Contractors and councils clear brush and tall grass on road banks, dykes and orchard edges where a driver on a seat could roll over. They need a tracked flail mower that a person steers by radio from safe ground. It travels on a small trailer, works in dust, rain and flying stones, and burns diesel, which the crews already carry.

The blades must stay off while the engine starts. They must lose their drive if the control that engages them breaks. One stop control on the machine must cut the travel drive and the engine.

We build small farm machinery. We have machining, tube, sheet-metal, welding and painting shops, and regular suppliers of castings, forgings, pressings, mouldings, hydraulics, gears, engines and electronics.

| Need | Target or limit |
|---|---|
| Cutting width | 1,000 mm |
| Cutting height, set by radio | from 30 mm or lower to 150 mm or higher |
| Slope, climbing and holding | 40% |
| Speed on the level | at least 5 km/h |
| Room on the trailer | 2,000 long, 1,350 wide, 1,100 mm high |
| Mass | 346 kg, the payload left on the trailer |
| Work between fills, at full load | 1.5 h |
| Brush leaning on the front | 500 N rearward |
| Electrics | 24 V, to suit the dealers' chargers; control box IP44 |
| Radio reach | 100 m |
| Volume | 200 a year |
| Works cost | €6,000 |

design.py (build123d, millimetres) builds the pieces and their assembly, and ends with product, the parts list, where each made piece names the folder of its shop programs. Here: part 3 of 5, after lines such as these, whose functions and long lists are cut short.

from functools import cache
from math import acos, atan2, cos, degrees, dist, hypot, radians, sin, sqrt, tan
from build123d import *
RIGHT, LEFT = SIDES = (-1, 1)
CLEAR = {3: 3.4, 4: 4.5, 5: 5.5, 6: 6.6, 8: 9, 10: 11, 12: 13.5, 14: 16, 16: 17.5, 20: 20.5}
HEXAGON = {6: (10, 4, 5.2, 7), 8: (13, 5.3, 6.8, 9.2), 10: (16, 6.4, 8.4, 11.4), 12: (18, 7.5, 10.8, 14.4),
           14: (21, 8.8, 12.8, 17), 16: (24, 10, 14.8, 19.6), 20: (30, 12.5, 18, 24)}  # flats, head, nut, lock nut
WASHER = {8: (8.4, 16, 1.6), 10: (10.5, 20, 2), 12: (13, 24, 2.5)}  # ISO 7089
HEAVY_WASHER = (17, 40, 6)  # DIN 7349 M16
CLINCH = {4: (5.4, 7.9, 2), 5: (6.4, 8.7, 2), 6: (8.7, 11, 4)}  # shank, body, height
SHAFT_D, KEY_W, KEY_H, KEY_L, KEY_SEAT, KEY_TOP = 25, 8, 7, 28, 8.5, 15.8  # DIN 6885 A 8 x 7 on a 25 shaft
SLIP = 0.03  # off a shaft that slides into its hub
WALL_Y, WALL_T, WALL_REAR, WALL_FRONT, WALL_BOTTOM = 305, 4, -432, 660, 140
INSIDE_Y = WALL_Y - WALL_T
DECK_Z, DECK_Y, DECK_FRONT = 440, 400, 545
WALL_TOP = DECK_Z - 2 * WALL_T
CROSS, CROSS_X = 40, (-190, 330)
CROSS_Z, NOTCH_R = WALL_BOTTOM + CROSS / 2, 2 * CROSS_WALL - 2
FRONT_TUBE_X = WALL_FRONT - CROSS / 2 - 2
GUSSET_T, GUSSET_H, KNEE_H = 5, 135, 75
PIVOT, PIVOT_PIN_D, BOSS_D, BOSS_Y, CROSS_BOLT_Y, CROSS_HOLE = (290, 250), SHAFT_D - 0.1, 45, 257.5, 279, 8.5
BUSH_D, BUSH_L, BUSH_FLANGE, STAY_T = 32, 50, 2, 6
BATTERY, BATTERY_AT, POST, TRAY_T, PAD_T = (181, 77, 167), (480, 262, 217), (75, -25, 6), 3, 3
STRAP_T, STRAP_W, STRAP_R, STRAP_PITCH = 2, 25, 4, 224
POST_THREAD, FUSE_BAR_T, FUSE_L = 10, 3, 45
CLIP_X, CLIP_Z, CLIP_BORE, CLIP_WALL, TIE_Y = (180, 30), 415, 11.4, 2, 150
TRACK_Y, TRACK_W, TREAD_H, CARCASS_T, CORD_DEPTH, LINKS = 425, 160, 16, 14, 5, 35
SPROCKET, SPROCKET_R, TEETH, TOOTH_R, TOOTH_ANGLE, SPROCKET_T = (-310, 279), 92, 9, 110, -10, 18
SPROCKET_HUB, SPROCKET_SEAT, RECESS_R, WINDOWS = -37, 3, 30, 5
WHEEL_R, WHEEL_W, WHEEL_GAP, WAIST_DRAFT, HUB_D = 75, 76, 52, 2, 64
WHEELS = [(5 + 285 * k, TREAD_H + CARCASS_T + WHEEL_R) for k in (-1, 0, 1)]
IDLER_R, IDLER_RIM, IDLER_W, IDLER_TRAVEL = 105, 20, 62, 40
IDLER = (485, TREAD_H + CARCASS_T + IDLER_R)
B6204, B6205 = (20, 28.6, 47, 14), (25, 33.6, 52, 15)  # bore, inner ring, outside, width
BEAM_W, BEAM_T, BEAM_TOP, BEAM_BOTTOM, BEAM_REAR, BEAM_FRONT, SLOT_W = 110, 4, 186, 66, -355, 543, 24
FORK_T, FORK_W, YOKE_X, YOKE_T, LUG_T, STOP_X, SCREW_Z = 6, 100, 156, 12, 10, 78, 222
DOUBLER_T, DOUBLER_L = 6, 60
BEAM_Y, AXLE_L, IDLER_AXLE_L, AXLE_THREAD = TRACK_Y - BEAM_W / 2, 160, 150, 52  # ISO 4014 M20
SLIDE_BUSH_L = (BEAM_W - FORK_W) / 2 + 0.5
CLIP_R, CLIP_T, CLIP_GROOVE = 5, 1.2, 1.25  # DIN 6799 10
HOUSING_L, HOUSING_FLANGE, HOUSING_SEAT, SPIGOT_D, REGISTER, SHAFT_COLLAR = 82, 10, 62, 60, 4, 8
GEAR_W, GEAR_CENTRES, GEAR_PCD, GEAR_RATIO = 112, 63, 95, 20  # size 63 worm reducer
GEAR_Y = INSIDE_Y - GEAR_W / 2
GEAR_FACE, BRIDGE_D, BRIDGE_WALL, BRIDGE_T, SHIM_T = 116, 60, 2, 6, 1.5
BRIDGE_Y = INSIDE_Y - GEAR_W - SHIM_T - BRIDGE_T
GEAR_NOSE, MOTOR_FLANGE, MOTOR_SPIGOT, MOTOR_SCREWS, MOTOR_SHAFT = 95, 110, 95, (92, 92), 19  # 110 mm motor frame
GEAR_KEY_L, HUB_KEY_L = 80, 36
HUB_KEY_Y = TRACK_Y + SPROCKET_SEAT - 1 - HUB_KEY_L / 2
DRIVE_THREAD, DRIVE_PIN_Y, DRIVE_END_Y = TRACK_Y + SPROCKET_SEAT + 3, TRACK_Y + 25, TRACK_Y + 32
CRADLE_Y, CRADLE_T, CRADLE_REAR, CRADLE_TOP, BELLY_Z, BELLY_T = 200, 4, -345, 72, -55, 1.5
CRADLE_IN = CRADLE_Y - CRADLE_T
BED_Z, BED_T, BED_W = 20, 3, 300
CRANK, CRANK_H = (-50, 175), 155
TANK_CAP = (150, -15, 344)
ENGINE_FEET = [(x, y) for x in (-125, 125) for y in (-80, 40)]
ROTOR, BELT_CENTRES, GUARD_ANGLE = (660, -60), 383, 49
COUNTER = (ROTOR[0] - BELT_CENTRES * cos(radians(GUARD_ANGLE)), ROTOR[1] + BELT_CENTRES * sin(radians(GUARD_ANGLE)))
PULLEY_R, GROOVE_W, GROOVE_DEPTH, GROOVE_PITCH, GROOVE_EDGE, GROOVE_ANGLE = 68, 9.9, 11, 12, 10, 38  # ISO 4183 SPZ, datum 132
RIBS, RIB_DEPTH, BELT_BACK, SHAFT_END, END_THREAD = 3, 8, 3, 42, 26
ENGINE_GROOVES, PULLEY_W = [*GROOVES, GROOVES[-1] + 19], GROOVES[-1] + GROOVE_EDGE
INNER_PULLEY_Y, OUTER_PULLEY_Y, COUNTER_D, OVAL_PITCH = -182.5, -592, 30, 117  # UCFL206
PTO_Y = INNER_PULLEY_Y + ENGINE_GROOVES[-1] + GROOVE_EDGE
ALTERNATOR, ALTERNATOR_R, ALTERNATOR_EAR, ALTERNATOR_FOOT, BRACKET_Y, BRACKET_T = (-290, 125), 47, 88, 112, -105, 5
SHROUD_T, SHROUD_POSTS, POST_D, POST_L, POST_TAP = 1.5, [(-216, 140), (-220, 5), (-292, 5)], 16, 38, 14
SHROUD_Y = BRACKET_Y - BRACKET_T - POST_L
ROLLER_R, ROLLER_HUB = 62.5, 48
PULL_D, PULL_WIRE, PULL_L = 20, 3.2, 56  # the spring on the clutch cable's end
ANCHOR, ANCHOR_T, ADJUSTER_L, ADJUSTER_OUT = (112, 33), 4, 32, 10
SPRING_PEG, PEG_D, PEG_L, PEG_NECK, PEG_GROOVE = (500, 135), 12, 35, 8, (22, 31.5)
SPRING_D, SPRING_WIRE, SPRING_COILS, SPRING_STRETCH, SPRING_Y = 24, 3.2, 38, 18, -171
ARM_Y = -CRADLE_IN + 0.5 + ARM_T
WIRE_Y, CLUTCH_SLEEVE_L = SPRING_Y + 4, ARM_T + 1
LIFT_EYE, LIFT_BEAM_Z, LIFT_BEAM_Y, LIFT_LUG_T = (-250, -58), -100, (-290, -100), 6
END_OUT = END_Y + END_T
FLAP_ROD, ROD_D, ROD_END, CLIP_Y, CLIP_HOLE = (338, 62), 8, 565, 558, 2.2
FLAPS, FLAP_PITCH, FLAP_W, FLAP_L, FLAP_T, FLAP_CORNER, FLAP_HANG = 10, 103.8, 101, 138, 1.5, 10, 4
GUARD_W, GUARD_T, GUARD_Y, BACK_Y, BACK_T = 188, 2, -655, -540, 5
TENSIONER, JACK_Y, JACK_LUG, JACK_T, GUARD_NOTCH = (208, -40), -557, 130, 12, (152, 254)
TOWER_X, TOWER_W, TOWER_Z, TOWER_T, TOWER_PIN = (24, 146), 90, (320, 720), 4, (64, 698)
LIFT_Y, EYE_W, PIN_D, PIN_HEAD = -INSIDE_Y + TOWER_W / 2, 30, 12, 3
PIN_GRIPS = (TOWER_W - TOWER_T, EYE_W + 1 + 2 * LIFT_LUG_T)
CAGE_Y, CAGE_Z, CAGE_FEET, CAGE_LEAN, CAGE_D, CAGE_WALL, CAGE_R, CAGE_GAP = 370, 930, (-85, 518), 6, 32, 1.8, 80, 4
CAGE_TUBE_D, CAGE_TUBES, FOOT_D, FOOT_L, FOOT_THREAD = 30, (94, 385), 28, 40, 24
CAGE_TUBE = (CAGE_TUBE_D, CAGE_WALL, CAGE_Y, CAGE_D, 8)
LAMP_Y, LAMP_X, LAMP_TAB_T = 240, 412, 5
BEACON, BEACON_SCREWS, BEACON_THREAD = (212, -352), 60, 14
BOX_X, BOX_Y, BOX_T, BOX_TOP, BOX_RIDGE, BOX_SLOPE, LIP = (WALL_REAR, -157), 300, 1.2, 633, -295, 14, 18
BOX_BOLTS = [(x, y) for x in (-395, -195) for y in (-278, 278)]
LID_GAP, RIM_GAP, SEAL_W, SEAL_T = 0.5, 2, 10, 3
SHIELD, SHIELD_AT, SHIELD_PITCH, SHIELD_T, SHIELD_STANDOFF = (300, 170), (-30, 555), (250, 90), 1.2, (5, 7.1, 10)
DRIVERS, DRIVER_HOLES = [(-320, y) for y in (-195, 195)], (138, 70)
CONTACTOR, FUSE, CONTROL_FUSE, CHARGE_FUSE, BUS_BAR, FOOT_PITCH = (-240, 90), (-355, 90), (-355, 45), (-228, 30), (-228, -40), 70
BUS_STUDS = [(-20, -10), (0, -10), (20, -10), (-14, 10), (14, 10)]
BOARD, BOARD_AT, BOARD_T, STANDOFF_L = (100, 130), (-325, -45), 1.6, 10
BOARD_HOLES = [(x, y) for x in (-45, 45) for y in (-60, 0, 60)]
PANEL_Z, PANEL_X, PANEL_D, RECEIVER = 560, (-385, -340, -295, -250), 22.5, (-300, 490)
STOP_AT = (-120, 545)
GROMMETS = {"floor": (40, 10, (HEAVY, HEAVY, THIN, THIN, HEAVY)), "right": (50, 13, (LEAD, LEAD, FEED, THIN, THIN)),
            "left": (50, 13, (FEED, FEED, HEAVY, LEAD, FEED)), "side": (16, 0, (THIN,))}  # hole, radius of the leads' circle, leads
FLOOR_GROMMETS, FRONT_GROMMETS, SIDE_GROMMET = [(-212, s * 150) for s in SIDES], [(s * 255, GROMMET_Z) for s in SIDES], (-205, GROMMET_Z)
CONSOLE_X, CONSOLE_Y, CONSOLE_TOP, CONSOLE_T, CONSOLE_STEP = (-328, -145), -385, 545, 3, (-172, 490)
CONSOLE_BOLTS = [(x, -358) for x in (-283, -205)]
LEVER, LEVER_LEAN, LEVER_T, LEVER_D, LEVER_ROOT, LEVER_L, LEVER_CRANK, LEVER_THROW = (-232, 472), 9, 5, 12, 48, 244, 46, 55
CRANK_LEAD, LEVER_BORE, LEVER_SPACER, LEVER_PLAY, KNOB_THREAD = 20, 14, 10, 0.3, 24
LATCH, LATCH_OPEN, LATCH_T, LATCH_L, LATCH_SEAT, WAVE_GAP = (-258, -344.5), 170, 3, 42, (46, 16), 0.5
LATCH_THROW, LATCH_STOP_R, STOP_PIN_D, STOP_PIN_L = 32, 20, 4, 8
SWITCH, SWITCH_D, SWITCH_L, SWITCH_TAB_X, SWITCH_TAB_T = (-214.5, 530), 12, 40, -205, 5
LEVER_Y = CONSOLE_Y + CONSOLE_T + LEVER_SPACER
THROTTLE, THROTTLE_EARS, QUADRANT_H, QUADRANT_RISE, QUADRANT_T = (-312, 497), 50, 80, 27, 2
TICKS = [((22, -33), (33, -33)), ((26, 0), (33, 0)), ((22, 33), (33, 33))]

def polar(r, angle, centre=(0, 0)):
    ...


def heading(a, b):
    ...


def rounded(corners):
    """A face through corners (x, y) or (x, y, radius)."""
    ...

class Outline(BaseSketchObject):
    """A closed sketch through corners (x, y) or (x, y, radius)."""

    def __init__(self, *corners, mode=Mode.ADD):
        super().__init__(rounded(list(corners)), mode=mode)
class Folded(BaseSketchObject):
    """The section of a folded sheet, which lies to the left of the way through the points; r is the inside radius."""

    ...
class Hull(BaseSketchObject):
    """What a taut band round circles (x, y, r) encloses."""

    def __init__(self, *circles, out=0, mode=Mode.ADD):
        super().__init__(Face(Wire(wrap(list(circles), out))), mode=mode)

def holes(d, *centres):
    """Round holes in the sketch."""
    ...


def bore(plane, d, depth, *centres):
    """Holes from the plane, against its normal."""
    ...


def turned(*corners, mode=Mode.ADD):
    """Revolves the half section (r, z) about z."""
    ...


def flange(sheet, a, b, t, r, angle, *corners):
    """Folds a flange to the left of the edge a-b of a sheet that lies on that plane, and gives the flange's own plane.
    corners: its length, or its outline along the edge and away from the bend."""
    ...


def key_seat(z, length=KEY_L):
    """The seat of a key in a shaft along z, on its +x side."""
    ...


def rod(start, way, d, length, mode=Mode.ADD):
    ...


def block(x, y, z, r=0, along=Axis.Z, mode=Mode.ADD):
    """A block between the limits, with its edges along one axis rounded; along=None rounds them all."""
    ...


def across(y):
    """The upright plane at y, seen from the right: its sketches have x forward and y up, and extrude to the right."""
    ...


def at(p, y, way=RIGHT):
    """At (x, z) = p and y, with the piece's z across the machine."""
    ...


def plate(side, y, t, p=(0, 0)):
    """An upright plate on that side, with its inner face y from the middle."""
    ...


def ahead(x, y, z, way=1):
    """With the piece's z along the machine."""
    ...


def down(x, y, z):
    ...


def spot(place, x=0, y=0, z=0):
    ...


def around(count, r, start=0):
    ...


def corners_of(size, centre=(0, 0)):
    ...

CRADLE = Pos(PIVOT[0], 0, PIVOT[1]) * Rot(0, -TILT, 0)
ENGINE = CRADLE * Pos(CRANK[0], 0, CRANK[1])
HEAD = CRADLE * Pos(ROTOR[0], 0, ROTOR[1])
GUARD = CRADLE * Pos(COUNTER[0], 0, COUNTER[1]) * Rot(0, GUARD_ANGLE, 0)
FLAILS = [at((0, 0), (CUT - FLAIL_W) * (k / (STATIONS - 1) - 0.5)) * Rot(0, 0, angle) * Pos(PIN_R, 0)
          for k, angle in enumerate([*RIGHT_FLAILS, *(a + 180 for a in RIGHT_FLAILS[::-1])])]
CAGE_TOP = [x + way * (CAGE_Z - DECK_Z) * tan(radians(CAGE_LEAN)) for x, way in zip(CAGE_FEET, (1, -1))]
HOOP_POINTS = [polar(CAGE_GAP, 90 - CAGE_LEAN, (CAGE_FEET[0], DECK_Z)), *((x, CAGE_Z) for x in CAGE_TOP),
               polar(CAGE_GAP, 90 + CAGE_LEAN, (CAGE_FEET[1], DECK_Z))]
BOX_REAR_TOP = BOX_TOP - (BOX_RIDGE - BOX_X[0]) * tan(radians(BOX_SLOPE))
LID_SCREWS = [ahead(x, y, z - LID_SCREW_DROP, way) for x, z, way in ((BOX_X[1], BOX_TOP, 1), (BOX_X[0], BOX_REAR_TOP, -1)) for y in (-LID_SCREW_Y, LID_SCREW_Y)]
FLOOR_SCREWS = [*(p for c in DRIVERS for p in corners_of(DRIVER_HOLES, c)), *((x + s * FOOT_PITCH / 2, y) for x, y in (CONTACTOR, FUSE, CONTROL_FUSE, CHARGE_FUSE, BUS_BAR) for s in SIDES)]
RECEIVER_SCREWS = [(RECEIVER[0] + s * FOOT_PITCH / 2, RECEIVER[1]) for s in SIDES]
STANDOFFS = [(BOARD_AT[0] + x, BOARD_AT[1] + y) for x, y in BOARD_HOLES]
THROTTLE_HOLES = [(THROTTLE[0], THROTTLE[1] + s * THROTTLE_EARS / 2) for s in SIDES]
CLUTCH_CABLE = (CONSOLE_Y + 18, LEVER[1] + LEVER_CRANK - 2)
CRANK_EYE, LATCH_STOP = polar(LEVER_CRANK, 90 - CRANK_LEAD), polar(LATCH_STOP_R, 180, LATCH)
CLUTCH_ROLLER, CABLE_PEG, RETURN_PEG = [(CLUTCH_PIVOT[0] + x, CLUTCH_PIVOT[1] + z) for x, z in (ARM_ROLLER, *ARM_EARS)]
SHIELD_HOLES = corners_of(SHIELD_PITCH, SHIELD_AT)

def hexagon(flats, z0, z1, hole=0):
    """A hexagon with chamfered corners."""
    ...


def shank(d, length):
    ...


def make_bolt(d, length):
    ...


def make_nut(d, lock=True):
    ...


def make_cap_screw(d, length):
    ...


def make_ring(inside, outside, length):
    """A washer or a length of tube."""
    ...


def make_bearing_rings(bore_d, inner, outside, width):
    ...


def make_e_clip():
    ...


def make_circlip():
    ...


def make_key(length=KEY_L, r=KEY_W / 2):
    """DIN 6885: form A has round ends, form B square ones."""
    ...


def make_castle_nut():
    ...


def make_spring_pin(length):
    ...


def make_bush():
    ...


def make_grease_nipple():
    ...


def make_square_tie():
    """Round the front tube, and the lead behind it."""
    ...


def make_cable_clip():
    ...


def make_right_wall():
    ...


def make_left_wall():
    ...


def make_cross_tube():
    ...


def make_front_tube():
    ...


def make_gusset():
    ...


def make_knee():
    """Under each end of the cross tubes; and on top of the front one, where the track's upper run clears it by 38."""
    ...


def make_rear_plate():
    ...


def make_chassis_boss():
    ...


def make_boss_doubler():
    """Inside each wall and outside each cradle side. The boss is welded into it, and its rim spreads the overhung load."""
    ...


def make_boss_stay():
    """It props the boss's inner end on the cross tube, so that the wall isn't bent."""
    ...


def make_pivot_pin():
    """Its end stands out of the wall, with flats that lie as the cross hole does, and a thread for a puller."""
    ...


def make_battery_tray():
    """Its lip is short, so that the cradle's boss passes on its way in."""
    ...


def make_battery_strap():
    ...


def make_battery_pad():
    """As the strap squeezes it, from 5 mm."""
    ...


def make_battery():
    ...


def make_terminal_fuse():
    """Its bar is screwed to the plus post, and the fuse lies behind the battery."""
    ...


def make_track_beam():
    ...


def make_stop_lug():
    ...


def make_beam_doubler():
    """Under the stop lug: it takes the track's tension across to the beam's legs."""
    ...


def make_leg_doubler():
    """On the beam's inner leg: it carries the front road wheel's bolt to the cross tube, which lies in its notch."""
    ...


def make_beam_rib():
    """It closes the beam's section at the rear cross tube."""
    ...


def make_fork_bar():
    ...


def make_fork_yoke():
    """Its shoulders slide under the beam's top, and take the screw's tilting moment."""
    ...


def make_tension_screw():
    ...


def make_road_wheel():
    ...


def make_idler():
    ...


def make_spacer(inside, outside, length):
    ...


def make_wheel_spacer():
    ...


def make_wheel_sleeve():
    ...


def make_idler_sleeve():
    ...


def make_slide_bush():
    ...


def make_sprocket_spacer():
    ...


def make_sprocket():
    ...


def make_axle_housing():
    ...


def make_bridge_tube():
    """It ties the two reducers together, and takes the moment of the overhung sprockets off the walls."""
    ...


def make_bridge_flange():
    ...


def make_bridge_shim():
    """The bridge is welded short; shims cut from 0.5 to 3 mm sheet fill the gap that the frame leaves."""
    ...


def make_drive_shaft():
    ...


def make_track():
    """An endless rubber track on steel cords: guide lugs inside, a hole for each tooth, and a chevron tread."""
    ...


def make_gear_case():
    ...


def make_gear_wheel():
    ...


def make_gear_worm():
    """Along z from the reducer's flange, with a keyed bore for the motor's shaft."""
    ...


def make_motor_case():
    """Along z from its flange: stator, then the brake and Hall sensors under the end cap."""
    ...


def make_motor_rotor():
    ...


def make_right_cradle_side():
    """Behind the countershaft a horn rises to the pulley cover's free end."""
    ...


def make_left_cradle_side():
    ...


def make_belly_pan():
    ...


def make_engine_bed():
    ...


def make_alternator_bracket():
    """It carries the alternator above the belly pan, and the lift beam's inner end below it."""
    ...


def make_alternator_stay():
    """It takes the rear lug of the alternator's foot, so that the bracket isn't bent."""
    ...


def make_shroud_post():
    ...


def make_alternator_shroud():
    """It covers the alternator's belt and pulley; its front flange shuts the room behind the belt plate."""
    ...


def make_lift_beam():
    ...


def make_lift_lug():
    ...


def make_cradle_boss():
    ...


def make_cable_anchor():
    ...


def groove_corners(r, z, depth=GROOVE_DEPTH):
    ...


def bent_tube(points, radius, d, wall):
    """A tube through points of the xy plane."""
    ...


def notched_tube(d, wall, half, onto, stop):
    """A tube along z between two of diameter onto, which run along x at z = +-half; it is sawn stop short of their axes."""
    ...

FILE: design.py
# Cage and lights

def make_hoop():
    return bent_tube(HOOP_POINTS, CAGE_R, CAGE_D, CAGE_WALL)


def make_cage_tube():
    return notched_tube(*CAGE_TUBE)


def make_cage_foot():
    """A plug in the hoop's end, cut to the leg's lean and tapped square to the deck."""
    sole = Plane(Rot(0, -CAGE_LEAN, 0))
    with BuildPart() as p:
        rod((0, 0, -5), (0, 0, 1), FOOT_D, FOOT_L + 5)
        split(bisect_by=sole)
        bore(sole.reverse(), 10, FOOT_THREAD, (0, 0))
    return p.part


def make_lamp_tab():
    root = CAGE_TUBES[1] + CAGE_TUBE_D / 2 - LAMP_X
    with BuildPart() as p:
        with BuildSketch():
            Outline((root, -15), (13, -15, 10), (13, 15, 10), (root, 15))
            holes(CLEAR[8], (0, 0))
        extrude(amount=LAMP_TAB_T / 2, both=True)
    return p.part


def make_lamp():
    """It hangs from the top of its stirrup, on an M8 stud."""
    with BuildPart() as p:
        block((-33, -12), (-48, 48), (-108, -40), 12, Axis.X)
        block((-28, 8), (-12, 12), (-40, -28), 3)
        rod((0, 0, -28), (0, 0, 1), 14, 28)
        rod((0, 0, 0), (0, 0, 1), 8, 16)
        for y in range(-32, 33, 16):
            block((-39, -33), (y - 2, y + 2), (-102, -56))
    return p.part


def make_lamp_lens():
    with BuildPart() as p:
        block((-12, -9), (-43, 43), (-103, -45), 9, Axis.X)
    return p.part


def make_beacon_base():
    with BuildPart() as p:
        turned((0, 0), (50, 0), (50, 36), (0, 36))
        bore(Plane.XY.reverse(), 6, BEACON_THREAD, (-BEACON_SCREWS / 2, 0), (BEACON_SCREWS / 2, 0))
    return p.part


def make_beacon_lens():
    ribs = [q for z in range(48, 90, 7) for q in ((51 - (z - 48) / 20, z), (52 - (z - 48) / 20, z + 2), (51 - (z - 44) / 20, z + 4))]
    with BuildPart() as p:
        turned((46, 36), (55, 36), (55, 43), (51.3, 43), *ribs, (48.5, 102, 7), (0, 104), (0, 101), (45, 99))
    return p.part


# Electric box

def make_electric_box():
    """Its four corner seams are welded shut."""
    t, (rear, front) = BOX_T, BOX_X
    floor, x0, x1, y = Plane.XY.offset(WALL_TOP), rear + 2 * t, front - 2 * t, BOX_Y - 2 * t
    high, low, ridge = BOX_TOP - RIM_GAP - WALL_TOP - 2 * t, BOX_REAR_TOP - RIM_GAP - WALL_TOP - 2 * t, BOX_RIDGE - x0 - 0.3
    length, width = x1 - x0 - 0.6, 2 * y - 0.6
    with BuildPart() as p:
        with BuildSketch(floor):
            Outline((x0, -y), (x1, -y), (x1, y), (x0, y))
            holes(CLEAR[8], *BOX_BOLTS)
            holes(CLINCH[4][0], *FLOOR_SCREWS)
            holes(4.2, *STANDOFFS)
            holes(GROMMETS["floor"][0], *FLOOR_GROMMETS)
        extrude(amount=t)
        side = [(-t, 0), (length + t, 0), (length + t, high), (ridge, high), (-t, low)]
        flange(floor, (x0 + 0.3, y), (x1 - 0.3, y), t, t, 90, *side)
        flange(floor, (x1 - 0.3, -y), (x0 + 0.3, -y), t, t, 90, *[(length - a, b) for a, b in side])
        for a, b, h in (((x1, y - 0.3), (x1, 0.3 - y), high), ((x0, 0.3 - y), (x0, y - 0.3), low)):
            flange(floor, a, b, t, t, 90, (-t, 0), (width + t, 0), (width + t, h), (-t, h))
        for place in LID_SCREWS:
            bore(Plane(place), CLINCH[5][0], t, (0, 0))
        bore(Plane.YZ.offset(front), GROMMETS["right"][0], t, *FRONT_GROMMETS)
        bore(Plane.YZ.offset(front), SHIELD_STANDOFF[1], t, *SHIELD_HOLES)
        bore(Plane.YZ.offset(rear + t), PANEL_D, t, STOP_AT)
        for d, centres in ((PANEL_D, [(x, PANEL_Z) for x in PANEL_X]), (CLINCH[4][0], RECEIVER_SCREWS), (GROMMETS["side"][0], [SIDE_GROMMET])):
            bore(across(BOX_Y - t), d, t, *centres)
    return p.part


def make_box_lid():
    t, rear, front, y = BOX_T, BOX_X[0] - LID_GAP, BOX_X[1] + LID_GAP, BOX_Y + LID_GAP - BOX_T
    top, kink, lip = Plane.XY.offset(BOX_TOP), t * tan(radians(BOX_SLOPE / 2)), LIP - t
    x0, x1 = BOX_RIDGE + kink, front - t
    run = (BOX_RIDGE - rear) / cos(radians(BOX_SLOPE)) - kink - t * tan(radians(45 - BOX_SLOPE / 2))
    with BuildPart() as p:
        with BuildSketch(top):
            Outline((x0, -y), (x1, -y), (x1, y), (x0, y))
        extrude(amount=t)
        flange(top, (x1, y - 0.3), (x1, 0.3 - y), t, t, -90, lip)
        slope = flange(top, (x0, -y), (x0, y), t, t, -BOX_SLOPE, run)
        flange(slope, (0.3, run), (2 * y - 0.3, run), t, t, BOX_SLOPE - 90, lip)
        flange(top, (x0 + 0.3, y), (x1 - 0.3, y), t, t, -90, lip)
        flange(top, (x1 - 0.3, -y), (x0 + 0.3, -y), t, t, -90, lip)
        length = run - 0.6
        flange(slope, (0, 0.3), (0, run - 0.3), t, t, -90, (0, 0), (length, 0), (length, lip), (5, lip))
        flange(slope, (2 * y, run - 0.3), (2 * y, 0.3), t, t, -90, (0, 0), (length, 0), (length - 5, lip), (0, lip))
        for place in LID_SCREWS:
            bore(Plane(place).offset(LID_GAP + t), CLEAR[5], t, (0, 0))
    return p.part


def make_lid_seal():
    """Foam tape under the lid; the box's rim squeezes it by a third."""
    rear, front = BOX_X
    ceiling = [(front, BOX_TOP), (BOX_RIDGE, BOX_TOP), (rear, BOX_REAR_TOP)]
    with BuildPart() as p:
        with BuildSketch(across(0)):
            Outline(*ceiling, *((x, z - SEAL_T) for x, z in ceiling[::-1]))
        extrude(amount=BOX_Y, both=True)
        block((rear + SEAL_W, front - SEAL_W), (SEAL_W - BOX_Y, BOX_Y - SEAL_W), (WALL_TOP, BOX_TOP), mode=Mode.SUBTRACT)
    return p.part


def make_heat_shield():
    """Bright sheet between the silencer and the box, with air on both sides."""
    with BuildPart() as p:
        with BuildSketch():
            RectangleRounded(*SHIELD, 10)
            holes(CLEAR[5], *corners_of(SHIELD_PITCH))
        extrude(amount=SHIELD_T)
    return p.part


def make_control_board():
    with BuildPart() as p:
        with BuildSketch():
            Rectangle(*BOARD)
            holes(3.2, *BOARD_HOLES)
        extrude(amount=BOARD_T)
    return p.part


def make_driver():
    with BuildPart() as p:
        block((-75, 75), (-48, 48), (0, 3), 4)
        block((-60, 60), (-48, 48), (3, 34), 3)
        for y in range(-44, 45, 11):
            block((-60, 35), (y - 1.5, y + 1.5), (34, 48))
        block((42, 58), (-42, 42), (34, 44))
        bore(Plane.XY.offset(3), CLEAR[4], 3, *corners_of(DRIVER_HOLES))
    return p.part


def footed(wide):
    block((-FOOT_PITCH / 2 - 7, FOOT_PITCH / 2 + 7), (-wide / 2, wide / 2), (0, 3), 6)
    bore(Plane.XY.offset(3), CLEAR[4], 3, (-FOOT_PITCH / 2, 0), (FOOT_PITCH / 2, 0))


def make_contactor():
    with BuildPart() as p:
        footed(30)
        turned((0, 0), (26, 0), (26, 58, 4), (0, 58))
        for side in SIDES:
            rod((side * 13, 0, 58), (0, 0, 1), 8, 14)
    return p.part


def make_fuse():
    with BuildPart() as p:
        footed(30)
        block((-28, 28), (-14, 14), (3, 24), 3)
        for side in SIDES:
            rod((side * 19, 0, 24), (0, 0, 1), 8, 12)
    return p.part


def make_bus_bar():
    with BuildPart() as p:
        footed(40)
        block((-28, 28), (-19, 19), (3, 24), 3)
        for centre in BUS_STUDS:
            rod((*centre, 24), (0, 0, 1), 8, 12)
    return p.part


def make_receiver():
    with BuildPart() as p:
        footed(44)
        block((-27, 27), (-22, 22), (3, 22), 5)
    return p.part


def panel_body(depth):
    """The M22 neck and body of a panel device; the panel's face is z = 0."""
    turned((0, 0), (11, 0), (11, -14), (9.5, -14), (9.5, -depth), (0, -depth))


def make_stop_button():
    with BuildPart() as p:
        panel_body(45)
        turned((0, 0), (15, 0), (15, 8), (10, 8), (10, 18), (20, 18), (20, 27, 6), (0, 30))
    return p.part


def make_panel_switch(grip):
    """The isolator with its handle, or the start switch with its key."""
    with BuildPart() as p:
        panel_body(45)
        turned((0, 0), (15, 0), (15, 5), (11, 9), (0, 9))
        block((-grip, grip), (-2.5, 2.5), (9, 27), 2)
    return p.part


def make_panel_face(high):
    """The voltage display, or the charging socket under its cap."""
    with BuildPart() as p:
        panel_body(35)
        turned((0, 0), (15, 0), (15, high, 2), (0, high))
    return p.part


def make_panel_nut():
    with BuildPart() as p:
        hexagon(27, 0, 5, 22)
    return p.part


# Hand controls

def make_console():
    t, (rear, front) = CONSOLE_T, CONSOLE_X
    face, low, top, step = across(CONSOLE_Y + t), DECK_Z + 2 * t, CONSOLE_TOP - 2 * t, CONSOLE_STEP
    leans = [(radians(LEVER_LEAN - LEVER_THROW), -1), (radians(LEVER_LEAN), 1)]
    slot = [LEVER[0] + (CONSOLE_TOP - LEVER[1]) * tan(a) + way * (LEVER_D / 2 / cos(a) + 0.2) for a, way in leans]
    with BuildPart() as p:
        with BuildSketch(face):
            Outline((rear, low), (step[0], low), (*step, 2), (front - 2 * t, step[1]), (front - 2 * t, top), (rear, top))
            holes(CLEAR[10], LEVER)
            holes(CLEAR[6], *THROTTLE_HOLES)
        extrude(amount=t)
        flange(face, (step[0], low), (rear, low), t, t, -90, 38)
        flange(face, (rear, top), (front - 2 * t - 0.3, top), t, t, -90, 48)
        flange(face, (front - 2 * t, top - 0.3), (front - 2 * t, step[1]), t, t, -90, 32)
        bore(Plane.XY.offset(DECK_Z + t), CLEAR[8], t, *CONSOLE_BOLTS)
        bore(Plane.YZ.offset(front), CLEAR[6], t, CLUTCH_CABLE)
        with BuildSketch(Plane.XY.offset(CONSOLE_TOP)):
            with Locations((sum(slot) / 2, LEVER_Y + (LEVER_T + LEVER_D) / 2)):
                RectangleRounded(slot[1] - slot[0], LEVER_T + LEVER_D + 1, 1.5)
        extrude(amount=-t, mode=Mode.SUBTRACT)
        bore(Plane.XY.offset(CONSOLE_TOP), CLEAR[6], t, LATCH)
        bore(Plane.XY.offset(CONSOLE_TOP), STOP_PIN_D, t, LATCH_STOP)
    return p.part


def make_quadrant():
    """It stands off the console round the throttle, with a tick each for stop, start and work."""
    h, t = QUADRANT_H / 2, QUADRANT_T
    with BuildPart() as p:
        with BuildSketch():
            Folded(t, t, (6, QUADRANT_RISE - t), (37, QUADRANT_RISE - t), (58, 0))
        extrude(amount=h, both=True)
        bore(Plane.XZ.reverse().offset(QUADRANT_RISE), 72, t, (-14, 0))
        with BuildSketch(Plane((58, 0, 0), x_dir=(21, t - QUADRANT_RISE, 0), z_dir=(QUADRANT_RISE - t, 21, 0))):
            RectangleRounded(36, 36, 10)
        extrude(amount=t, mode=Mode.SUBTRACT)
        for a, b in TICKS:
            block((a[0], b[0]), (QUADRANT_RISE - 0.3, QUADRANT_RISE), (a[1] - 0.15, a[1] + 0.15), mode=Mode.SUBTRACT)
    return p.part


def make_lever_plate():
    """Its eye draws 42 mm of cable."""
    with BuildPart() as p:
        with BuildSketch():
            Hull((0, 0, 17), (*CRANK_EYE, 9), (0, LEVER_ROOT + 6, 10))
            holes(LEVER_BORE, (0, 0))
            holes(6, CRANK_EYE)
        extrude(amount=LEVER_T)
    return p.part


def make_lever_spacer():
    return make_spacer(10.5, 22, LEVER_SPACER)


def make_lever_sleeve():
    """The bolt is tight on it, and the lever swings free."""
    return make_spacer(10.25, LEVER_BORE - 0.3, LEVER_T + LEVER_PLAY)


def make_switch_tab():
    top = CONSOLE_TOP - CONSOLE_T - SWITCH[1]
    with BuildPart() as p:
        with BuildSketch():
            Outline((-11, top), (-11, -11, 10), (11, -11, 10), (11, top))
            holes(SWITCH_D, (0, 0))
        extrude(amount=SWITCH_TAB_T)
    return p.part


def make_clutch_switch():
    """It senses the lever's rod at the front of its slot, where the blades are off."""
    with BuildPart() as p:
        turned((0, 0), (SWITCH_D / 2 - 0.5, 0), (SWITCH_D / 2, 0.5), (SWITCH_D / 2, SWITCH_L - 4), (4, SWITCH_L - 4), (4, SWITCH_L), (0, SWITCH_L))
    return p.part


def make_thin_nut():
    with BuildPart() as p:
        hexagon(HEXAGON[SWITCH_D][0], 0, SWITCH_D / 2, SWITCH_D)
    return p.part


def make_latch():
    """Thumbed across the slot against its stop, it holds the lever back and the blades on: the rod settles 4 mm into its seat."""
    first = heading(LATCH, LATCH_STOP) - LATCH_OPEN
    with BuildPart() as p:
        with BuildSketch():
            Outline((-10, -18, 8), (LATCH_L, -18, 2), (LATCH_L, 12, 2), (-10, 8.5, 8))
            holes(CLEAR[6], (0, 0))
            holes(LATCH_SEAT[1], (LATCH_SEAT[0], 0))
            SlotArc(Edge.make_three_point_arc(*[polar(LATCH_STOP_R, first - LATCH_THROW * f) for f in (0, 0.5, 1)]), STOP_PIN_D + 0.4, mode=Mode.SUBTRACT)
        extrude(amount=LATCH_T)
        flange(Plane.XY, (LATCH_L - 4, -18), (LATCH_L - 26, -18), LATCH_T, LATCH_T, 90, (0, 0), (22, 0), (22, 14, 5), (0, 14, 5))
    return p.part


def make_lever_rod():
    with BuildPart() as p:
        turned((0, LEVER_ROOT - 6), (LEVER_D / 2, LEVER_ROOT - 6), (LEVER_D / 2, LEVER_L - 1), (LEVER_D / 2 - 1, LEVER_L), (0, LEVER_L))
    return p.part


def make_knob():
    with BuildPart() as p:
        turned((LEVER_D / 2, -18), (9, -18), (13.5, 28, 4), (0, 28), (0, KNOB_THREAD - 18), (LEVER_D / 2, KNOB_THREAD - 18))
    return p.part


def make_adjuster():
    """The stop of a cable's sheath."""
    with BuildPart() as p:
        hexagon(10, 0, 12)
        shank(6, ADJUSTER_L)
        rod((0, 0, -ADJUSTER_L), (0, 0, 1), 2.5, ADJUSTER_L + 12, Mode.SUBTRACT)
    return p.part


def make_throttle_body():
    with BuildPart() as p:
        with BuildSketch():
            SlotCenterToCenter(THROTTLE_EARS, 16, rotation=90)
            holes(CLEAR[6], (0, THROTTLE_EARS / 2), (0, -THROTTLE_EARS / 2))
        extrude(amount=3)
        turned((0, 0), (17, 0), (17, 12), (3, 12), (3, 24.05), (5.5, 24.05), (5.5, 28), (0, 28))
    return p.part


def make_throttle_lever():
    with BuildPart() as p:
        turned((3.05, 12), (18, 12), (18, 24, 9), (3.05, 24))
        with BuildSketch(Plane.XY.offset(13)):
            Hull((0, 16, 7), (0, 64, 6))
        extrude(amount=9)
    return p.part


# Engine, about its crankshaft

def bolt_heads(*places):
    """The heads of the engine's own bolts."""
    for place in places:
        extrude(place * rounded(around(6, 6.5)), 6, dir=Plane(place).z_dir)


def make_crankcase():
    with BuildPart() as p:
        block((-140, 140), (-98, 58), (-CRANK_H, 16 - CRANK_H), 14)
        with BuildSketch(across(62)):
            Outline((-95, 16 - CRANK_H), (95, 16 - CRANK_H), (112, -70, 30), (112, 95, 55), (-112, 95, 55), (-112, -70, 30))
        extrude(amount=162)
        rod((0, -100, 0), (0, -1, 0), 110, 12)
        block((-50, 50), (-72, 62), (95, 215), 30)
        for z in range(104, 210, 12):
            block((-66, 66), (-92, 62), (z, z + 4), 22)
        block((-62, 62), (-88, 62), (215, 285), 14)
        block((-45, 48), (-78, 45), (285, 335), 16, None)
        block((105, 140), (-60, 10), (20, 120), 10)  # injection pump
        rod((122, -25, 120), (0, 0, 1), 22, 28)
        rod((100, -70, -75), (1, 0, 0.7), 26, 50)  # oil filler and dipstick
        for y in (-85, 20):  # tank brackets
            block((55, 108), (y, y + 26), (272, 282))
            block((104, 108), (y, y + 26), (282, 350))
            block((108, 132), (y, y + 26), (346, 350))
        rod((-2, -88, 280), (0, 0, 1), 10, 75)
        rod((-2, -94, 322), (0, 1, 0), 22, 20)  # hub of the decompression lever
        block((-68, 2), (-95, -91), (110, 196), 6, Axis.Y)  # air baffle on the fins
        block((-60, -6), (-98, -95), (118, 188), 8, Axis.Y)
        bolt_heads(at((-38, 152), -98), at((-2, 322), -94), *(Pos(x, -16, 335) for x in (-22, 25)), *(ahead(140, y, 70) for y in (-45, -5)))
        rod((0, -112, 0), (0, 1, 0), 30.1, 174, Mode.SUBTRACT)
        rod((0, -70, 0), (0, 1, 0), 150, 104, Mode.SUBTRACT)
        bore(Plane.XY.offset(16 - CRANK_H), CLEAR[10], 16, *ENGINE_FEET)
    return p.part


def make_crankshaft():
    """Its z runs to the right: flywheel, webs, and the keyed end."""
    end = -INNER_PULLEY_Y - 2
    with BuildPart() as p:
        turned((0, -125), (125, -125), (125, -75), (15, -75), (15, -33.9), (70, -33.9), (70, -10), (15, -10), (15, 46), (70, 46), (70, 69.9),
               (15, 69.9), (15, -PTO_Y),
               (SHAFT_D / 2 - SLIP / 2, -PTO_Y), (SHAFT_D / 2 - SLIP / 2, end - 1), (SHAFT_D / 2 - 1, end), (5, end), (5, end - END_THREAD),
               (0, end - END_THREAD))
        key_seat(-INNER_PULLEY_Y - SHAFT_END / 2 - 2)
    return p.part


def make_fan_housing():
    with BuildPart() as p:
        with BuildSketch(across(150)):
            Hull((0, 0, 150), (0, 215, 66))
        extrude(amount=88)
        fillet(p.faces().sort_by(Axis.Y)[-1].edges(), 25)
        rod((0, 62, 0), (0, 1, 0), 262, 70, Mode.SUBTRACT)
    return p.part


def make_recoil_cover():
    with BuildPart() as p:
        turned((0, 0), (98, 0), (98, 6), (90, 6), (80, 52, 14), (0, 52))
        with BuildSketch(Plane.XY.offset(52)):
            with PolarLocations(50, 16):
                SlotOverall(30, 7)
        extrude(amount=-5, mode=Mode.SUBTRACT)
    return p.part


def make_tank():
    with BuildPart() as p:
        with BuildSketch(across(120)):
            Outline((108, 155), (232, 155), (232, 292), (108, 352))
        extrude(amount=270)
        fillet(p.edges(), 22)
        block((152, 158), (-154, 124), (151, 332), 24, Axis.X)
        rod((TANK_CAP[0], TANK_CAP[1], 310), (0, 0, 1), 44, TANK_CAP[2] - 310)
    return p.part


def make_tank_cap():
    with BuildPart() as p:
        turned((0, 0), (31, 0), (31, 22, 6), (0, 24))
    return p.part


def make_air_cleaner():
    with BuildPart() as p:
        turned((0, 170), (52, 170, 8), (52, 225), (55, 225), (55, 232), (52, 232), (52, 318, 8), (22, 318), (22, 332), (45, 332), (45, 362, 12), (0, 368))
        rod((0, -50, 262), (0, -1, 0), 44, 8)
        for x in (-58, 50):  # clips of the oil bowl
            block((x, x + 8), (-5, 5), (200, 245), 2, Axis.Y)
    return p.part


def make_silencer():
    with BuildPart() as p:
        with Locations(at((-200, 244), 110)):
            add(Solid.revolve(Plane.XZ * rounded([(0, 0), (70, 0, 10), (70, 270), (73, 270), (73, 280), (64, 280), (60, 274), (0, 274)]), 360, Axis.Z))
        with BuildLine() as pipe:
            FilletPolyline((10, -96, 232), (10, -135, 232), (-150, -135, 232), radius=32)
        with BuildSketch(Plane.XZ.offset(96)):
            with Locations((10, 232)):
                Circle(24)
        sweep(path=pipe.line)
        with BuildSketch(across(-88)):
            with Locations((10, 246)):
                RectangleRounded(70, 62, 20)
        extrude(amount=8)
        bolt_heads(*(at((10 + s * 19, 264), -96) for s in SIDES))
        rod((-200, 110, 270), (0, 1, 0), 32, 45)
        rod((-200, 115, 270), (0, 1, 0), 27, 40, Mode.SUBTRACT)
    return p.part

def make_starter():
    with BuildPart() as p:
        rod((-146, 62, 20), (0, -1, 0), 68, 150)
        rod((-150, 62, 70), (0, -1, 0), 42, 100)
    return p.part


def make_relief_lever():
    """The red decompression lever."""
    with BuildPart() as p:
        block((-9, 5), (-92, -84), (355, 378), 3, Axis.Y)
    return p.part


def make_alternator():
    """Its z runs from its front face to the rear. The rear lug of its foot has a sliding bush."""
    with BuildPart() as p:
        with BuildSketch():
            Hull((0, -ALTERNATOR_EAR, 14), (0, 0, 60), (0, ALTERNATOR_EAR, 14), (0.001, 0, 60))
            holes(10, (0, ALTERNATOR_EAR), (0, -ALTERNATOR_EAR))
        extrude(amount=16)
        with BuildSketch(Plane.XY.offset(ALTERNATOR_FOOT)):
            Hull((0, 0, 50), (0, ALTERNATOR_EAR, 14))
            holes(10, (0, ALTERNATOR_EAR))
        extrude(amount=-16)
        turned((0, 0), (66, 0), (66, 45), (68, 45), (68, 85), (66, 85), (66, 140, 14), (0, 140))
        turned((0, 0), (8.55, 0), (8.55, 20), (46, 20), (46, 110), (8.55, 110), (8.55, 128), (0, 128), mode=Mode.SUBTRACT)
        rod((25, 0, 140), (0, 0, 1), 8, 14)
    return p.part


def make_alternator_rotor():
    z = PTO_Y - GROOVE_EDGE - BRACKET_Y
    with BuildPart() as p:
        turned((0, z - GROOVE_EDGE), (ALTERNATOR_R, z - GROOVE_EDGE), *groove_corners(ALTERNATOR_R, z), (ALTERNATOR_R, z + GROOVE_EDGE), (8.5, z + GROOVE_EDGE),
               (8.5, 20.1), (45.4, 20.1), (45.4, 109.9), (8.5, 109.9), (8.5, 127), (0, 127))
    return p.part


# Places of the moving parts, right side first

FLIP = Rot(180, 0, 0)
DRIVES = [at(SPROCKET, 0, s) * Rot(0, 0, -s * TOOTH_ANGLE) for s in SIDES]
MOTORS = [ahead(SPROCKET[0] + GEAR_NOSE, s * GEAR_Y, SPROCKET[1] + GEAR_CENTRES) for s in SIDES]
ROAD_WHEELS = [at(w, s * TRACK_Y, s) for s in SIDES for w in WHEELS]
IDLERS = [at(IDLER, s * TRACK_Y, s) for s in SIDES]
HUBS = [*((place, WHEEL_W) for place in ROAD_WHEELS), *((place, IDLER_W) for place in IDLERS)]
WHEEL_BEARINGS = [place * turn * Pos(0, 0, w / 2 - B6204[3]) for place, w in HUBS for turn in (Pos(), FLIP)]
SCREWS = [ahead(STOP_X + LUG_T, s * TRACK_Y, SCREW_Z) for s in SIDES]
BATTERIES = [Pos(BATTERY_AT[0], s * BATTERY_AT[1], BATTERY_AT[2]) * Rot(0, 0, 90 - 90 * s) for s in SIDES]
PULLEYS = [CRADLE * at(COUNTER, INNER_PULLEY_Y, LEFT), CRADLE * at(COUNTER, OUTER_PULLEY_Y), HEAD * at((0, 0), OUTER_PULLEY_Y)]
PULLEY_FACES = [ENGINE * at((0, 0), INNER_PULLEY_Y), *(place * Pos(0, 0, PULLEY_W) for place in PULLEYS)]
OVALS = [CRADLE * at(COUNTER, -CRADLE_Y), GUARD * at((0, 0), BACK_Y - BACK_T) * Rot(0, 0, 90)]
SQUARES = [HEAD * at((0, 0), s * END_OUT, s) for s in SIDES]
ROLLERS = [CRADLE * at(CLUTCH_ROLLER, ARM_Y, LEFT), GUARD * at(TENSIONER, OUTER_PULLEY_Y + (ROLLER_HUB - PULLEY_W) / 2)]
JACK = GUARD * Pos(TENSIONER[0], JACK_Y, TENSIONER[1]) * Rot(0, -GUARD_ANGLE,
                                                             0) * Location(Plane((0, 0, 0), x_dir=(0, 0, 1), z_dir=(-1, 0, 0))) * Rot(0, 0, 180)
CLUTCH_LEVER = Pos(LEVER[0], 0, LEVER[1]) * Rot(0, LEVER_LEAN, 0)
FLAP_AXIS = spot(HEAD, FLAP_ROD[0], 0, FLAP_ROD[1])
FLAP_PLACES = [Pos(FLAP_AXIS[0], FLAP_PITCH * (k - (FLAPS - 1) / 2), FLAP_AXIS[2]) * Rot(0, 90 + FLAP_HANG, 0) for k in range(FLAPS)]
LIFT_PINS = [at(TOWER_PIN, TOWER_T - INSIDE_Y), CRADLE * at(LIFT_EYE, LIFT_Y - EYE_W / 2 - 0.5 - LIFT_LUG_T)]
ADJUSTERS = [(ahead(CONSOLE_X[1], *CLUTCH_CABLE), CONSOLE_T), (CRADLE * ahead(ANCHOR[0] - ADJUSTER_OUT, WIRE_Y, ANCHOR[1], -1), ADJUSTER_OUT + ANCHOR_T)]
SPRING = CRADLE * at(RETURN_PEG, SPRING_Y) * Rot(0, 0, heading(RETURN_PEG, SPRING_PEG)) * Rot(0, 90, 0) * Rot(0, 0, 90) * Pos(0, 0, -(PEG_NECK + SPRING_WIRE) / 2)
PULL_PLAY = (PULL_D - 2 * PULL_WIRE - PEG_NECK) / 2
PULL = CRADLE * ahead(CABLE_PEG[0] - PULL_PLAY, WIRE_Y, CABLE_PEG[1], -1) * Rot(0, 0, 90)
LATCH_PLACE = Pos(*LATCH, CONSOLE_TOP) * Rot(0, 0, LATCH_OPEN)
PLUS_POSTS = [place * Pos(-POST[0], POST[1], PAD_T + BATTERY[2] + POST[2]) for place in BATTERIES]
GROMMET_PLACES = {"floor": [down(*p, WALL_TOP) for p in FLOOR_GROMMETS], "right": [ahead(BOX_X[1], *FRONT_GROMMETS[0])],
                  "left": [ahead(BOX_X[1], *FRONT_GROMMETS[1])], "side": [at(SIDE_GROMMET, BOX_Y, LEFT)]}
SHIELD_X = BOX_X[1] - BOX_T + SHIELD_STANDOFF[2]
ALTERNATOR_BOLTS = [*((s, BRACKET_Y - BRACKET_T, RIGHT) for s in SIDES), (-1, BRACKET_Y + ALTERNATOR_FOOT + BRACKET_T, LEFT)]
AXLE_SEATS = [BEAM_W / 2 + DOUBLER_T * (w == WHEELS[2]) for s in SIDES for w in WHEELS]
KNEES = [*(ahead(CROSS_X[1] - s * GUSSET_T / 2, s * WALL_Y, WALL_BOTTOM + CROSS, s) for s in SIDES),
         *(Location(Plane((x + s * GUSSET_T / 2, s * y, WALL_BOTTOM), x_dir=(0, 0, -1), z_dir=(-s, 0, 0)))
           for s in SIDES for x, y in zip(CROSS_X, (BEAM_Y, BEAM_Y - DOUBLER_T)))]
BOSS_DOUBLERS = [*(plate(s, INSIDE_Y - DOUBLER_T, DOUBLER_T, PIVOT) for s in SIDES), *(CRADLE * plate(s, CRADLE_Y, DOUBLER_T) for s in SIDES)]
BUSH_PLACES = [CRADLE * at((0, 0), s * (BOSS_Y - BUSH_FLANGE - 0.5), s) * Rot(0, 0, -90 * s) for s in SIDES]
# The bolts of both end flails have their heads inboard, so that they can be drawn with the rotor in place.
FLAIL_BOLTS = [HEAD * place * (FLIP if k == 0 else Pos()) for k, place in enumerate(FLAILS)]
CLIPS = [ahead(x, INSIDE_Y - CLIP_BORE / 2 - CLIP_WALL, CLIP_Z) for x in CLIP_X]
PANEL = [*(at((x, PANEL_Z), BOX_Y, LEFT) for x in PANEL_X), ahead(BOX_X[0], *STOP_AT, -1)]
LAMPS = [Pos(LAMP_X, s * LAMP_Y, CAGE_Z - LAMP_TAB_T / 2) for s in SIDES]
FEET = [Pos(x, s * CAGE_Y, DECK_Z) * Rot(0, 0, turn) for s in SIDES for x, turn in zip(CAGE_FEET, (0, 180))]
CAGE_BEND = (CAGE_TOP[0] + CAGE_R * tan(radians(45 - CAGE_LEAN / 2)), CAGE_Z - CAGE_R)
TIES = [Pos(CAGE_FEET[0], -CAGE_Y, DECK_Z) * Rot(0, CAGE_LEAN, 0) * Pos(0, 0, 256),
        Pos(CAGE_BEND[0], -CAGE_Y, CAGE_BEND[1]) * Rot(0, 36, 0) * Pos(-CAGE_R, 0, 0),
        *(Pos(x, -CAGE_Y, CAGE_Z) * Rot(0, 90, 0) for x in (70, 316))]


if __name__ == "__main__":
    bolt, nut, washer = make_bolt, make_nut, lambda d: make_ring(*WASHER[d])
    ring6204, ring6205 = make_bearing_rings(*B6204), make_bearing_rings(*B6205)

    def each(piece, places):
        return [place * piece for place in places]

    assembly = Compound(children=[
        make_right_wall(),  # Right wall-1
        make_left_wall(),  # Left wall-1
        *each(make_cross_tube(), [at((x, CROSS_Z), 0) for x in CROSS_X]),  # Cross tube
        at((FRONT_TUBE_X, CROSS_Z), 0) * make_front_tube(),  # Front tube-1
        *each(make_square_tie(), [at((FRONT_TUBE_X, CROSS_Z), s * TIE_Y) for s in SIDES]),  # Front tie
        *each(make_cable_clip(), CLIPS),  # Cable clip
        *each(make_gusset(), [ahead(CROSS_X[0] - s * GUSSET_T / 2, s * WALL_Y, WALL_BOTTOM + CROSS, s) for s in SIDES]),  # Gusset
        *each(make_knee(), KNEES),  # Knee
        make_rear_plate(),  # Rear plate-1
        *each(make_chassis_boss(), [at(PIVOT, s * BOSS_Y, s) for s in SIDES]),  # Chassis boss
        *each(make_boss_doubler(), BOSS_DOUBLERS),  # Boss doubler
        *each(make_boss_stay(), [plate(s, BOSS_Y + 2, STAY_T, PIVOT) for s in SIDES]),  # Boss stay
        *each(make_pivot_pin(), [at(PIVOT, s * CRADLE_Y, s) for s in SIDES]),  # Pivot pin
        *each(bolt(8, 60), [Pos(PIVOT[0], s * CROSS_BOLT_Y, PIVOT[1] + BOSS_D / 2) for s in SIDES]),  # Pivot bolt
        *each(nut(8), [down(PIVOT[0], s * CROSS_BOLT_Y, PIVOT[1] - BOSS_D / 2) for s in SIDES]),  # Pivot nut
        *each(make_battery_tray(), BATTERIES),  # Battery tray
        *each(make_battery_pad(), BATTERIES),  # Battery pad
        *each(make_battery(), [place * Pos(0, 0, PAD_T) for place in BATTERIES]),  # Battery
        *each(make_terminal_fuse(), PLUS_POSTS),  # Terminal fuse
        *each(make_ring(6.4, 12, WAVE_GAP), [place * Pos(0, 0, FUSE_BAR_T) for place in PLUS_POSTS]),  # Terminal washer
        *each(bolt(6, 12), [place * Pos(0, 0, FUSE_BAR_T + WAVE_GAP) for place in PLUS_POSTS]),  # Terminal screw
        *each(make_battery_strap(), [place * at((0, 0), 0) for place in BATTERIES]),  # Battery strap
        *each(bolt(6, 16), [place * Pos(s * STRAP_PITCH / 2, 0, STRAP_T) for place in BATTERIES for s in SIDES]),  # Strap bolt
        *each(nut(6), [place * down(s * STRAP_PITCH / 2, 0, -TRAY_T) for place in BATTERIES for s in SIDES]),  # Strap nut

        *each(make_track_beam(), [Pos(0, s * TRACK_Y, 0) for s in SIDES]),  # Track beam
        *each(make_stop_lug(), [place * Pos(0, 0, -LUG_T) for place in SCREWS]),  # Stop lug
        *each(make_beam_doubler(), [Pos(STOP_X, s * TRACK_Y, BEAM_TOP - BEAM_T - DOUBLER_T) for s in SIDES]),  # Beam doubler
        *each(make_leg_doubler(), [plate(s, BEAM_Y - DOUBLER_T, DOUBLER_T) for s in SIDES]),  # Leg doubler
        *each(make_beam_rib(), [ahead(CROSS_X[0], s * TRACK_Y, 0) for s in SIDES]),  # Beam rib
        *each(make_tension_screw(), SCREWS),  # Tension screw
        *each(make_e_clip(), [place * Pos(0, 0, -LUG_T - 0.225 - CLIP_T) * Rot(0, 0, -90) for place in SCREWS]),  # Screw clip
        *each(make_fork_bar(), [at(IDLER, s * TRACK_Y + y) for s in SIDES for y in (FORK_W / 2, FORK_T - FORK_W / 2)]),  # Fork bar
        *each(make_fork_yoke(), [ahead(YOKE_X, s * TRACK_Y, SCREW_Z) for s in SIDES]),  # Fork yoke
        *each(nut(16, False), [ahead(YOKE_X, s * TRACK_Y, SCREW_Z, -1) for s in SIDES]),  # Yoke nut
        *each(nut(16, False), [ahead(YOKE_X + YOKE_T, s * TRACK_Y, SCREW_Z) for s in SIDES]),  # Tension lock nut
        *each(make_road_wheel(), ROAD_WHEELS),  # Road wheel
        *each(make_idler(), IDLERS),  # Idler
        *each(ring6204[0], WHEEL_BEARINGS),  # Wheel bearing inner
        *each(ring6204[1], WHEEL_BEARINGS),  # Wheel bearing outer
        *each(make_wheel_sleeve(), [place * Pos(0, 0, B6204[3] - WHEEL_W / 2) for place in ROAD_WHEELS]),  # Wheel sleeve
        *each(make_idler_sleeve(), [place * Pos(0, 0, B6204[3] - IDLER_W / 2) for place in IDLERS]),  # Idler sleeve
        *each(make_wheel_spacer(), [place * Pos(0, 0, B6204[3]) for place in WHEEL_BEARINGS]),  # Wheel spacer
        *each(make_slide_bush(), [place * turn * Pos(0, 0, FORK_W / 2) for place in IDLERS for turn in (Pos(), FLIP)]),  # Slide bush
        *each(bolt(20, AXLE_L), [place * Pos(0, 0, BEAM_W / 2) * Rot(0, 0, 30) for place in ROAD_WHEELS]),  # Axle bolt
        *each(bolt(20, IDLER_AXLE_L), [place * Pos(0, 0, FORK_W / 2 + SLIDE_BUSH_L) for place in IDLERS]),  # Idler bolt
        *each(nut(20), [*(place * down(0, 0, -z) for place, z in zip(ROAD_WHEELS, AXLE_SEATS)), *(place * down(0, 0, -FORK_W / 2 - SLIDE_BUSH_L) for place in IDLERS)]),  # Axle nut
        *each(make_track(), [at((0, 0), s * TRACK_Y) for s in SIDES]),  # Track

        *each(make_gear_case(), [at(SPROCKET, s * GEAR_Y) for s in SIDES]),  # Reducer case
        *each(make_gear_wheel(), [place * Pos(0, 0, GEAR_Y) for place in DRIVES]),  # Reducer wheel
        *each(make_gear_worm(), MOTORS),  # Reducer worm
        *each(make_motor_case(), MOTORS),  # Track motor stator
        *each(make_motor_rotor(), MOTORS),  # Track motor rotor
        *each(make_cap_screw(8, 25), [place * Pos(*p, 10) for place in MOTORS for p in corners_of(MOTOR_SCREWS)]),  # Motor screw, thread lock
        *each(make_axle_housing(), [at(SPROCKET, s * WALL_Y, s) for s in SIDES]),  # Axle housing
        *each(bolt(8, 30), [at(polar(GEAR_PCD / 2, a, SPROCKET), s * (WALL_Y + HOUSING_FLANGE), s) for s in SIDES for a in (45, 135, 225, 315)]),  # Housing bolt, thread lock
        at(SPROCKET, BRIDGE_Y) * make_bridge_tube(),  # Bridge tube-1
        *each(make_bridge_flange(), [at(SPROCKET, s * BRIDGE_Y, s) for s in SIDES]),  # Bridge flange
        *each(make_bridge_shim(), [at(SPROCKET, s * (BRIDGE_Y + BRIDGE_T), s) for s in SIDES]),  # Bridge shim
        *each(bolt(8, 20), [at(polar(GEAR_PCD / 2, a, SPROCKET), s * BRIDGE_Y, -s) for s in SIDES for a in (45, 135, 225, 315)]),  # Bridge bolt, thread lock
        *each(make_drive_shaft(), DRIVES),  # Drive shaft
        *each(make_key(GEAR_KEY_L), [place * Pos(0, 0, GEAR_Y) for place in DRIVES]),  # Drive key
        *each(make_key(HUB_KEY_L, 0), [place * Pos(0, 0, HUB_KEY_Y) for place in DRIVES]),  # Sprocket key
        *each(ring6205[0], [place * Pos(0, 0, WALL_Y + HOUSING_SEAT) for place in DRIVES]),  # Drive bearing inner
        *each(ring6205[1], [place * Pos(0, 0, WALL_Y + HOUSING_SEAT) for place in DRIVES]),  # Drive bearing outer
        *each(make_circlip(), [place * Pos(0, 0, WALL_Y + HOUSING_SEAT + B6205[3] + 0.1) for place in DRIVES]),  # Circlip
        *each(make_sprocket_spacer(), [place * Pos(0, 0, WALL_Y + HOUSING_SEAT + B6205[3]) for place in DRIVES]),  # Sprocket spacer
        *each(make_sprocket(), [place * Pos(0, 0, TRACK_Y) for place in DRIVES]),  # Sprocket
        *each(make_ring(*HEAVY_WASHER), [place * Pos(0, 0, TRACK_Y + SPROCKET_SEAT) for place in DRIVES]),  # Sprocket washer
        *each(make_castle_nut(), [place * Pos(0, 0, TRACK_Y + SPROCKET_SEAT + HEAVY_WASHER[2]) for place in DRIVES]),  # Castle nut
        *each(make_spring_pin(26), [place * Pos(0, 0, DRIVE_PIN_Y) * Rot(90, 0, 0) for place in DRIVES]),  # Spring pin

        CRADLE * plate(RIGHT, CRADLE_IN, CRADLE_T) * make_right_cradle_side(),  # Right cradle side-1
        CRADLE * plate(LEFT, CRADLE_IN, CRADLE_T) * make_left_cradle_side(),  # Left cradle side-1
        CRADLE * make_belly_pan(),  # Belly pan-1
        CRADLE * Pos(CRANK[0], 0, BED_Z) * make_engine_bed(),  # Engine bed-1
        *each(nut(10, False), [ENGINE * down(x, y, -CRANK_H - BED_T) for x, y in ENGINE_FEET]),  # Bed nut
        CRADLE * at((0, 0), BRACKET_Y) * make_alternator_bracket(),  # Alternator bracket-1
        CRADLE * at((0, 0), BRACKET_Y + ALTERNATOR_FOOT + BRACKET_T) * make_alternator_stay(),  # Alternator stay-1
        *each(make_shroud_post(), [CRADLE * at(p, BRACKET_Y - BRACKET_T) for p in SHROUD_POSTS]),  # Shroud post
        CRADLE * at((0, 0), SHROUD_Y) * make_alternator_shroud(),  # Alternator shroud-1
        *each(bolt(6, 12), [CRADLE * at(p, SHROUD_Y - SHROUD_T) for p in SHROUD_POSTS]),  # Shroud bolt, thread lock
        CRADLE * at((LIFT_EYE[0], LIFT_BEAM_Z), sum(LIFT_BEAM_Y) / 2) * make_lift_beam(),  # Lift beam-1
        *each(make_lift_lug(), [LIFT_PINS[1] * Pos(0, 0, z) for z in (-LIFT_LUG_T, -PIN_GRIPS[1])]),  # Lift lug
        *each(make_cradle_boss(), [CRADLE * at((0, 0), s * CRADLE_IN, s) * Rot(0, 0, -90 * s) for s in SIDES]),  # Cradle boss
        *each(make_bush(), BUSH_PLACES),  # Pivot bush
        *each(make_grease_nipple(), [place * ahead(BOSS_D / 2, 0, -BUSH_L / 2) for place in BUSH_PLACES]),  # Grease nipple
        CRADLE * ahead(ANCHOR[0], WIRE_Y, ANCHOR[1]) * make_cable_anchor(),  # Cable anchor-1
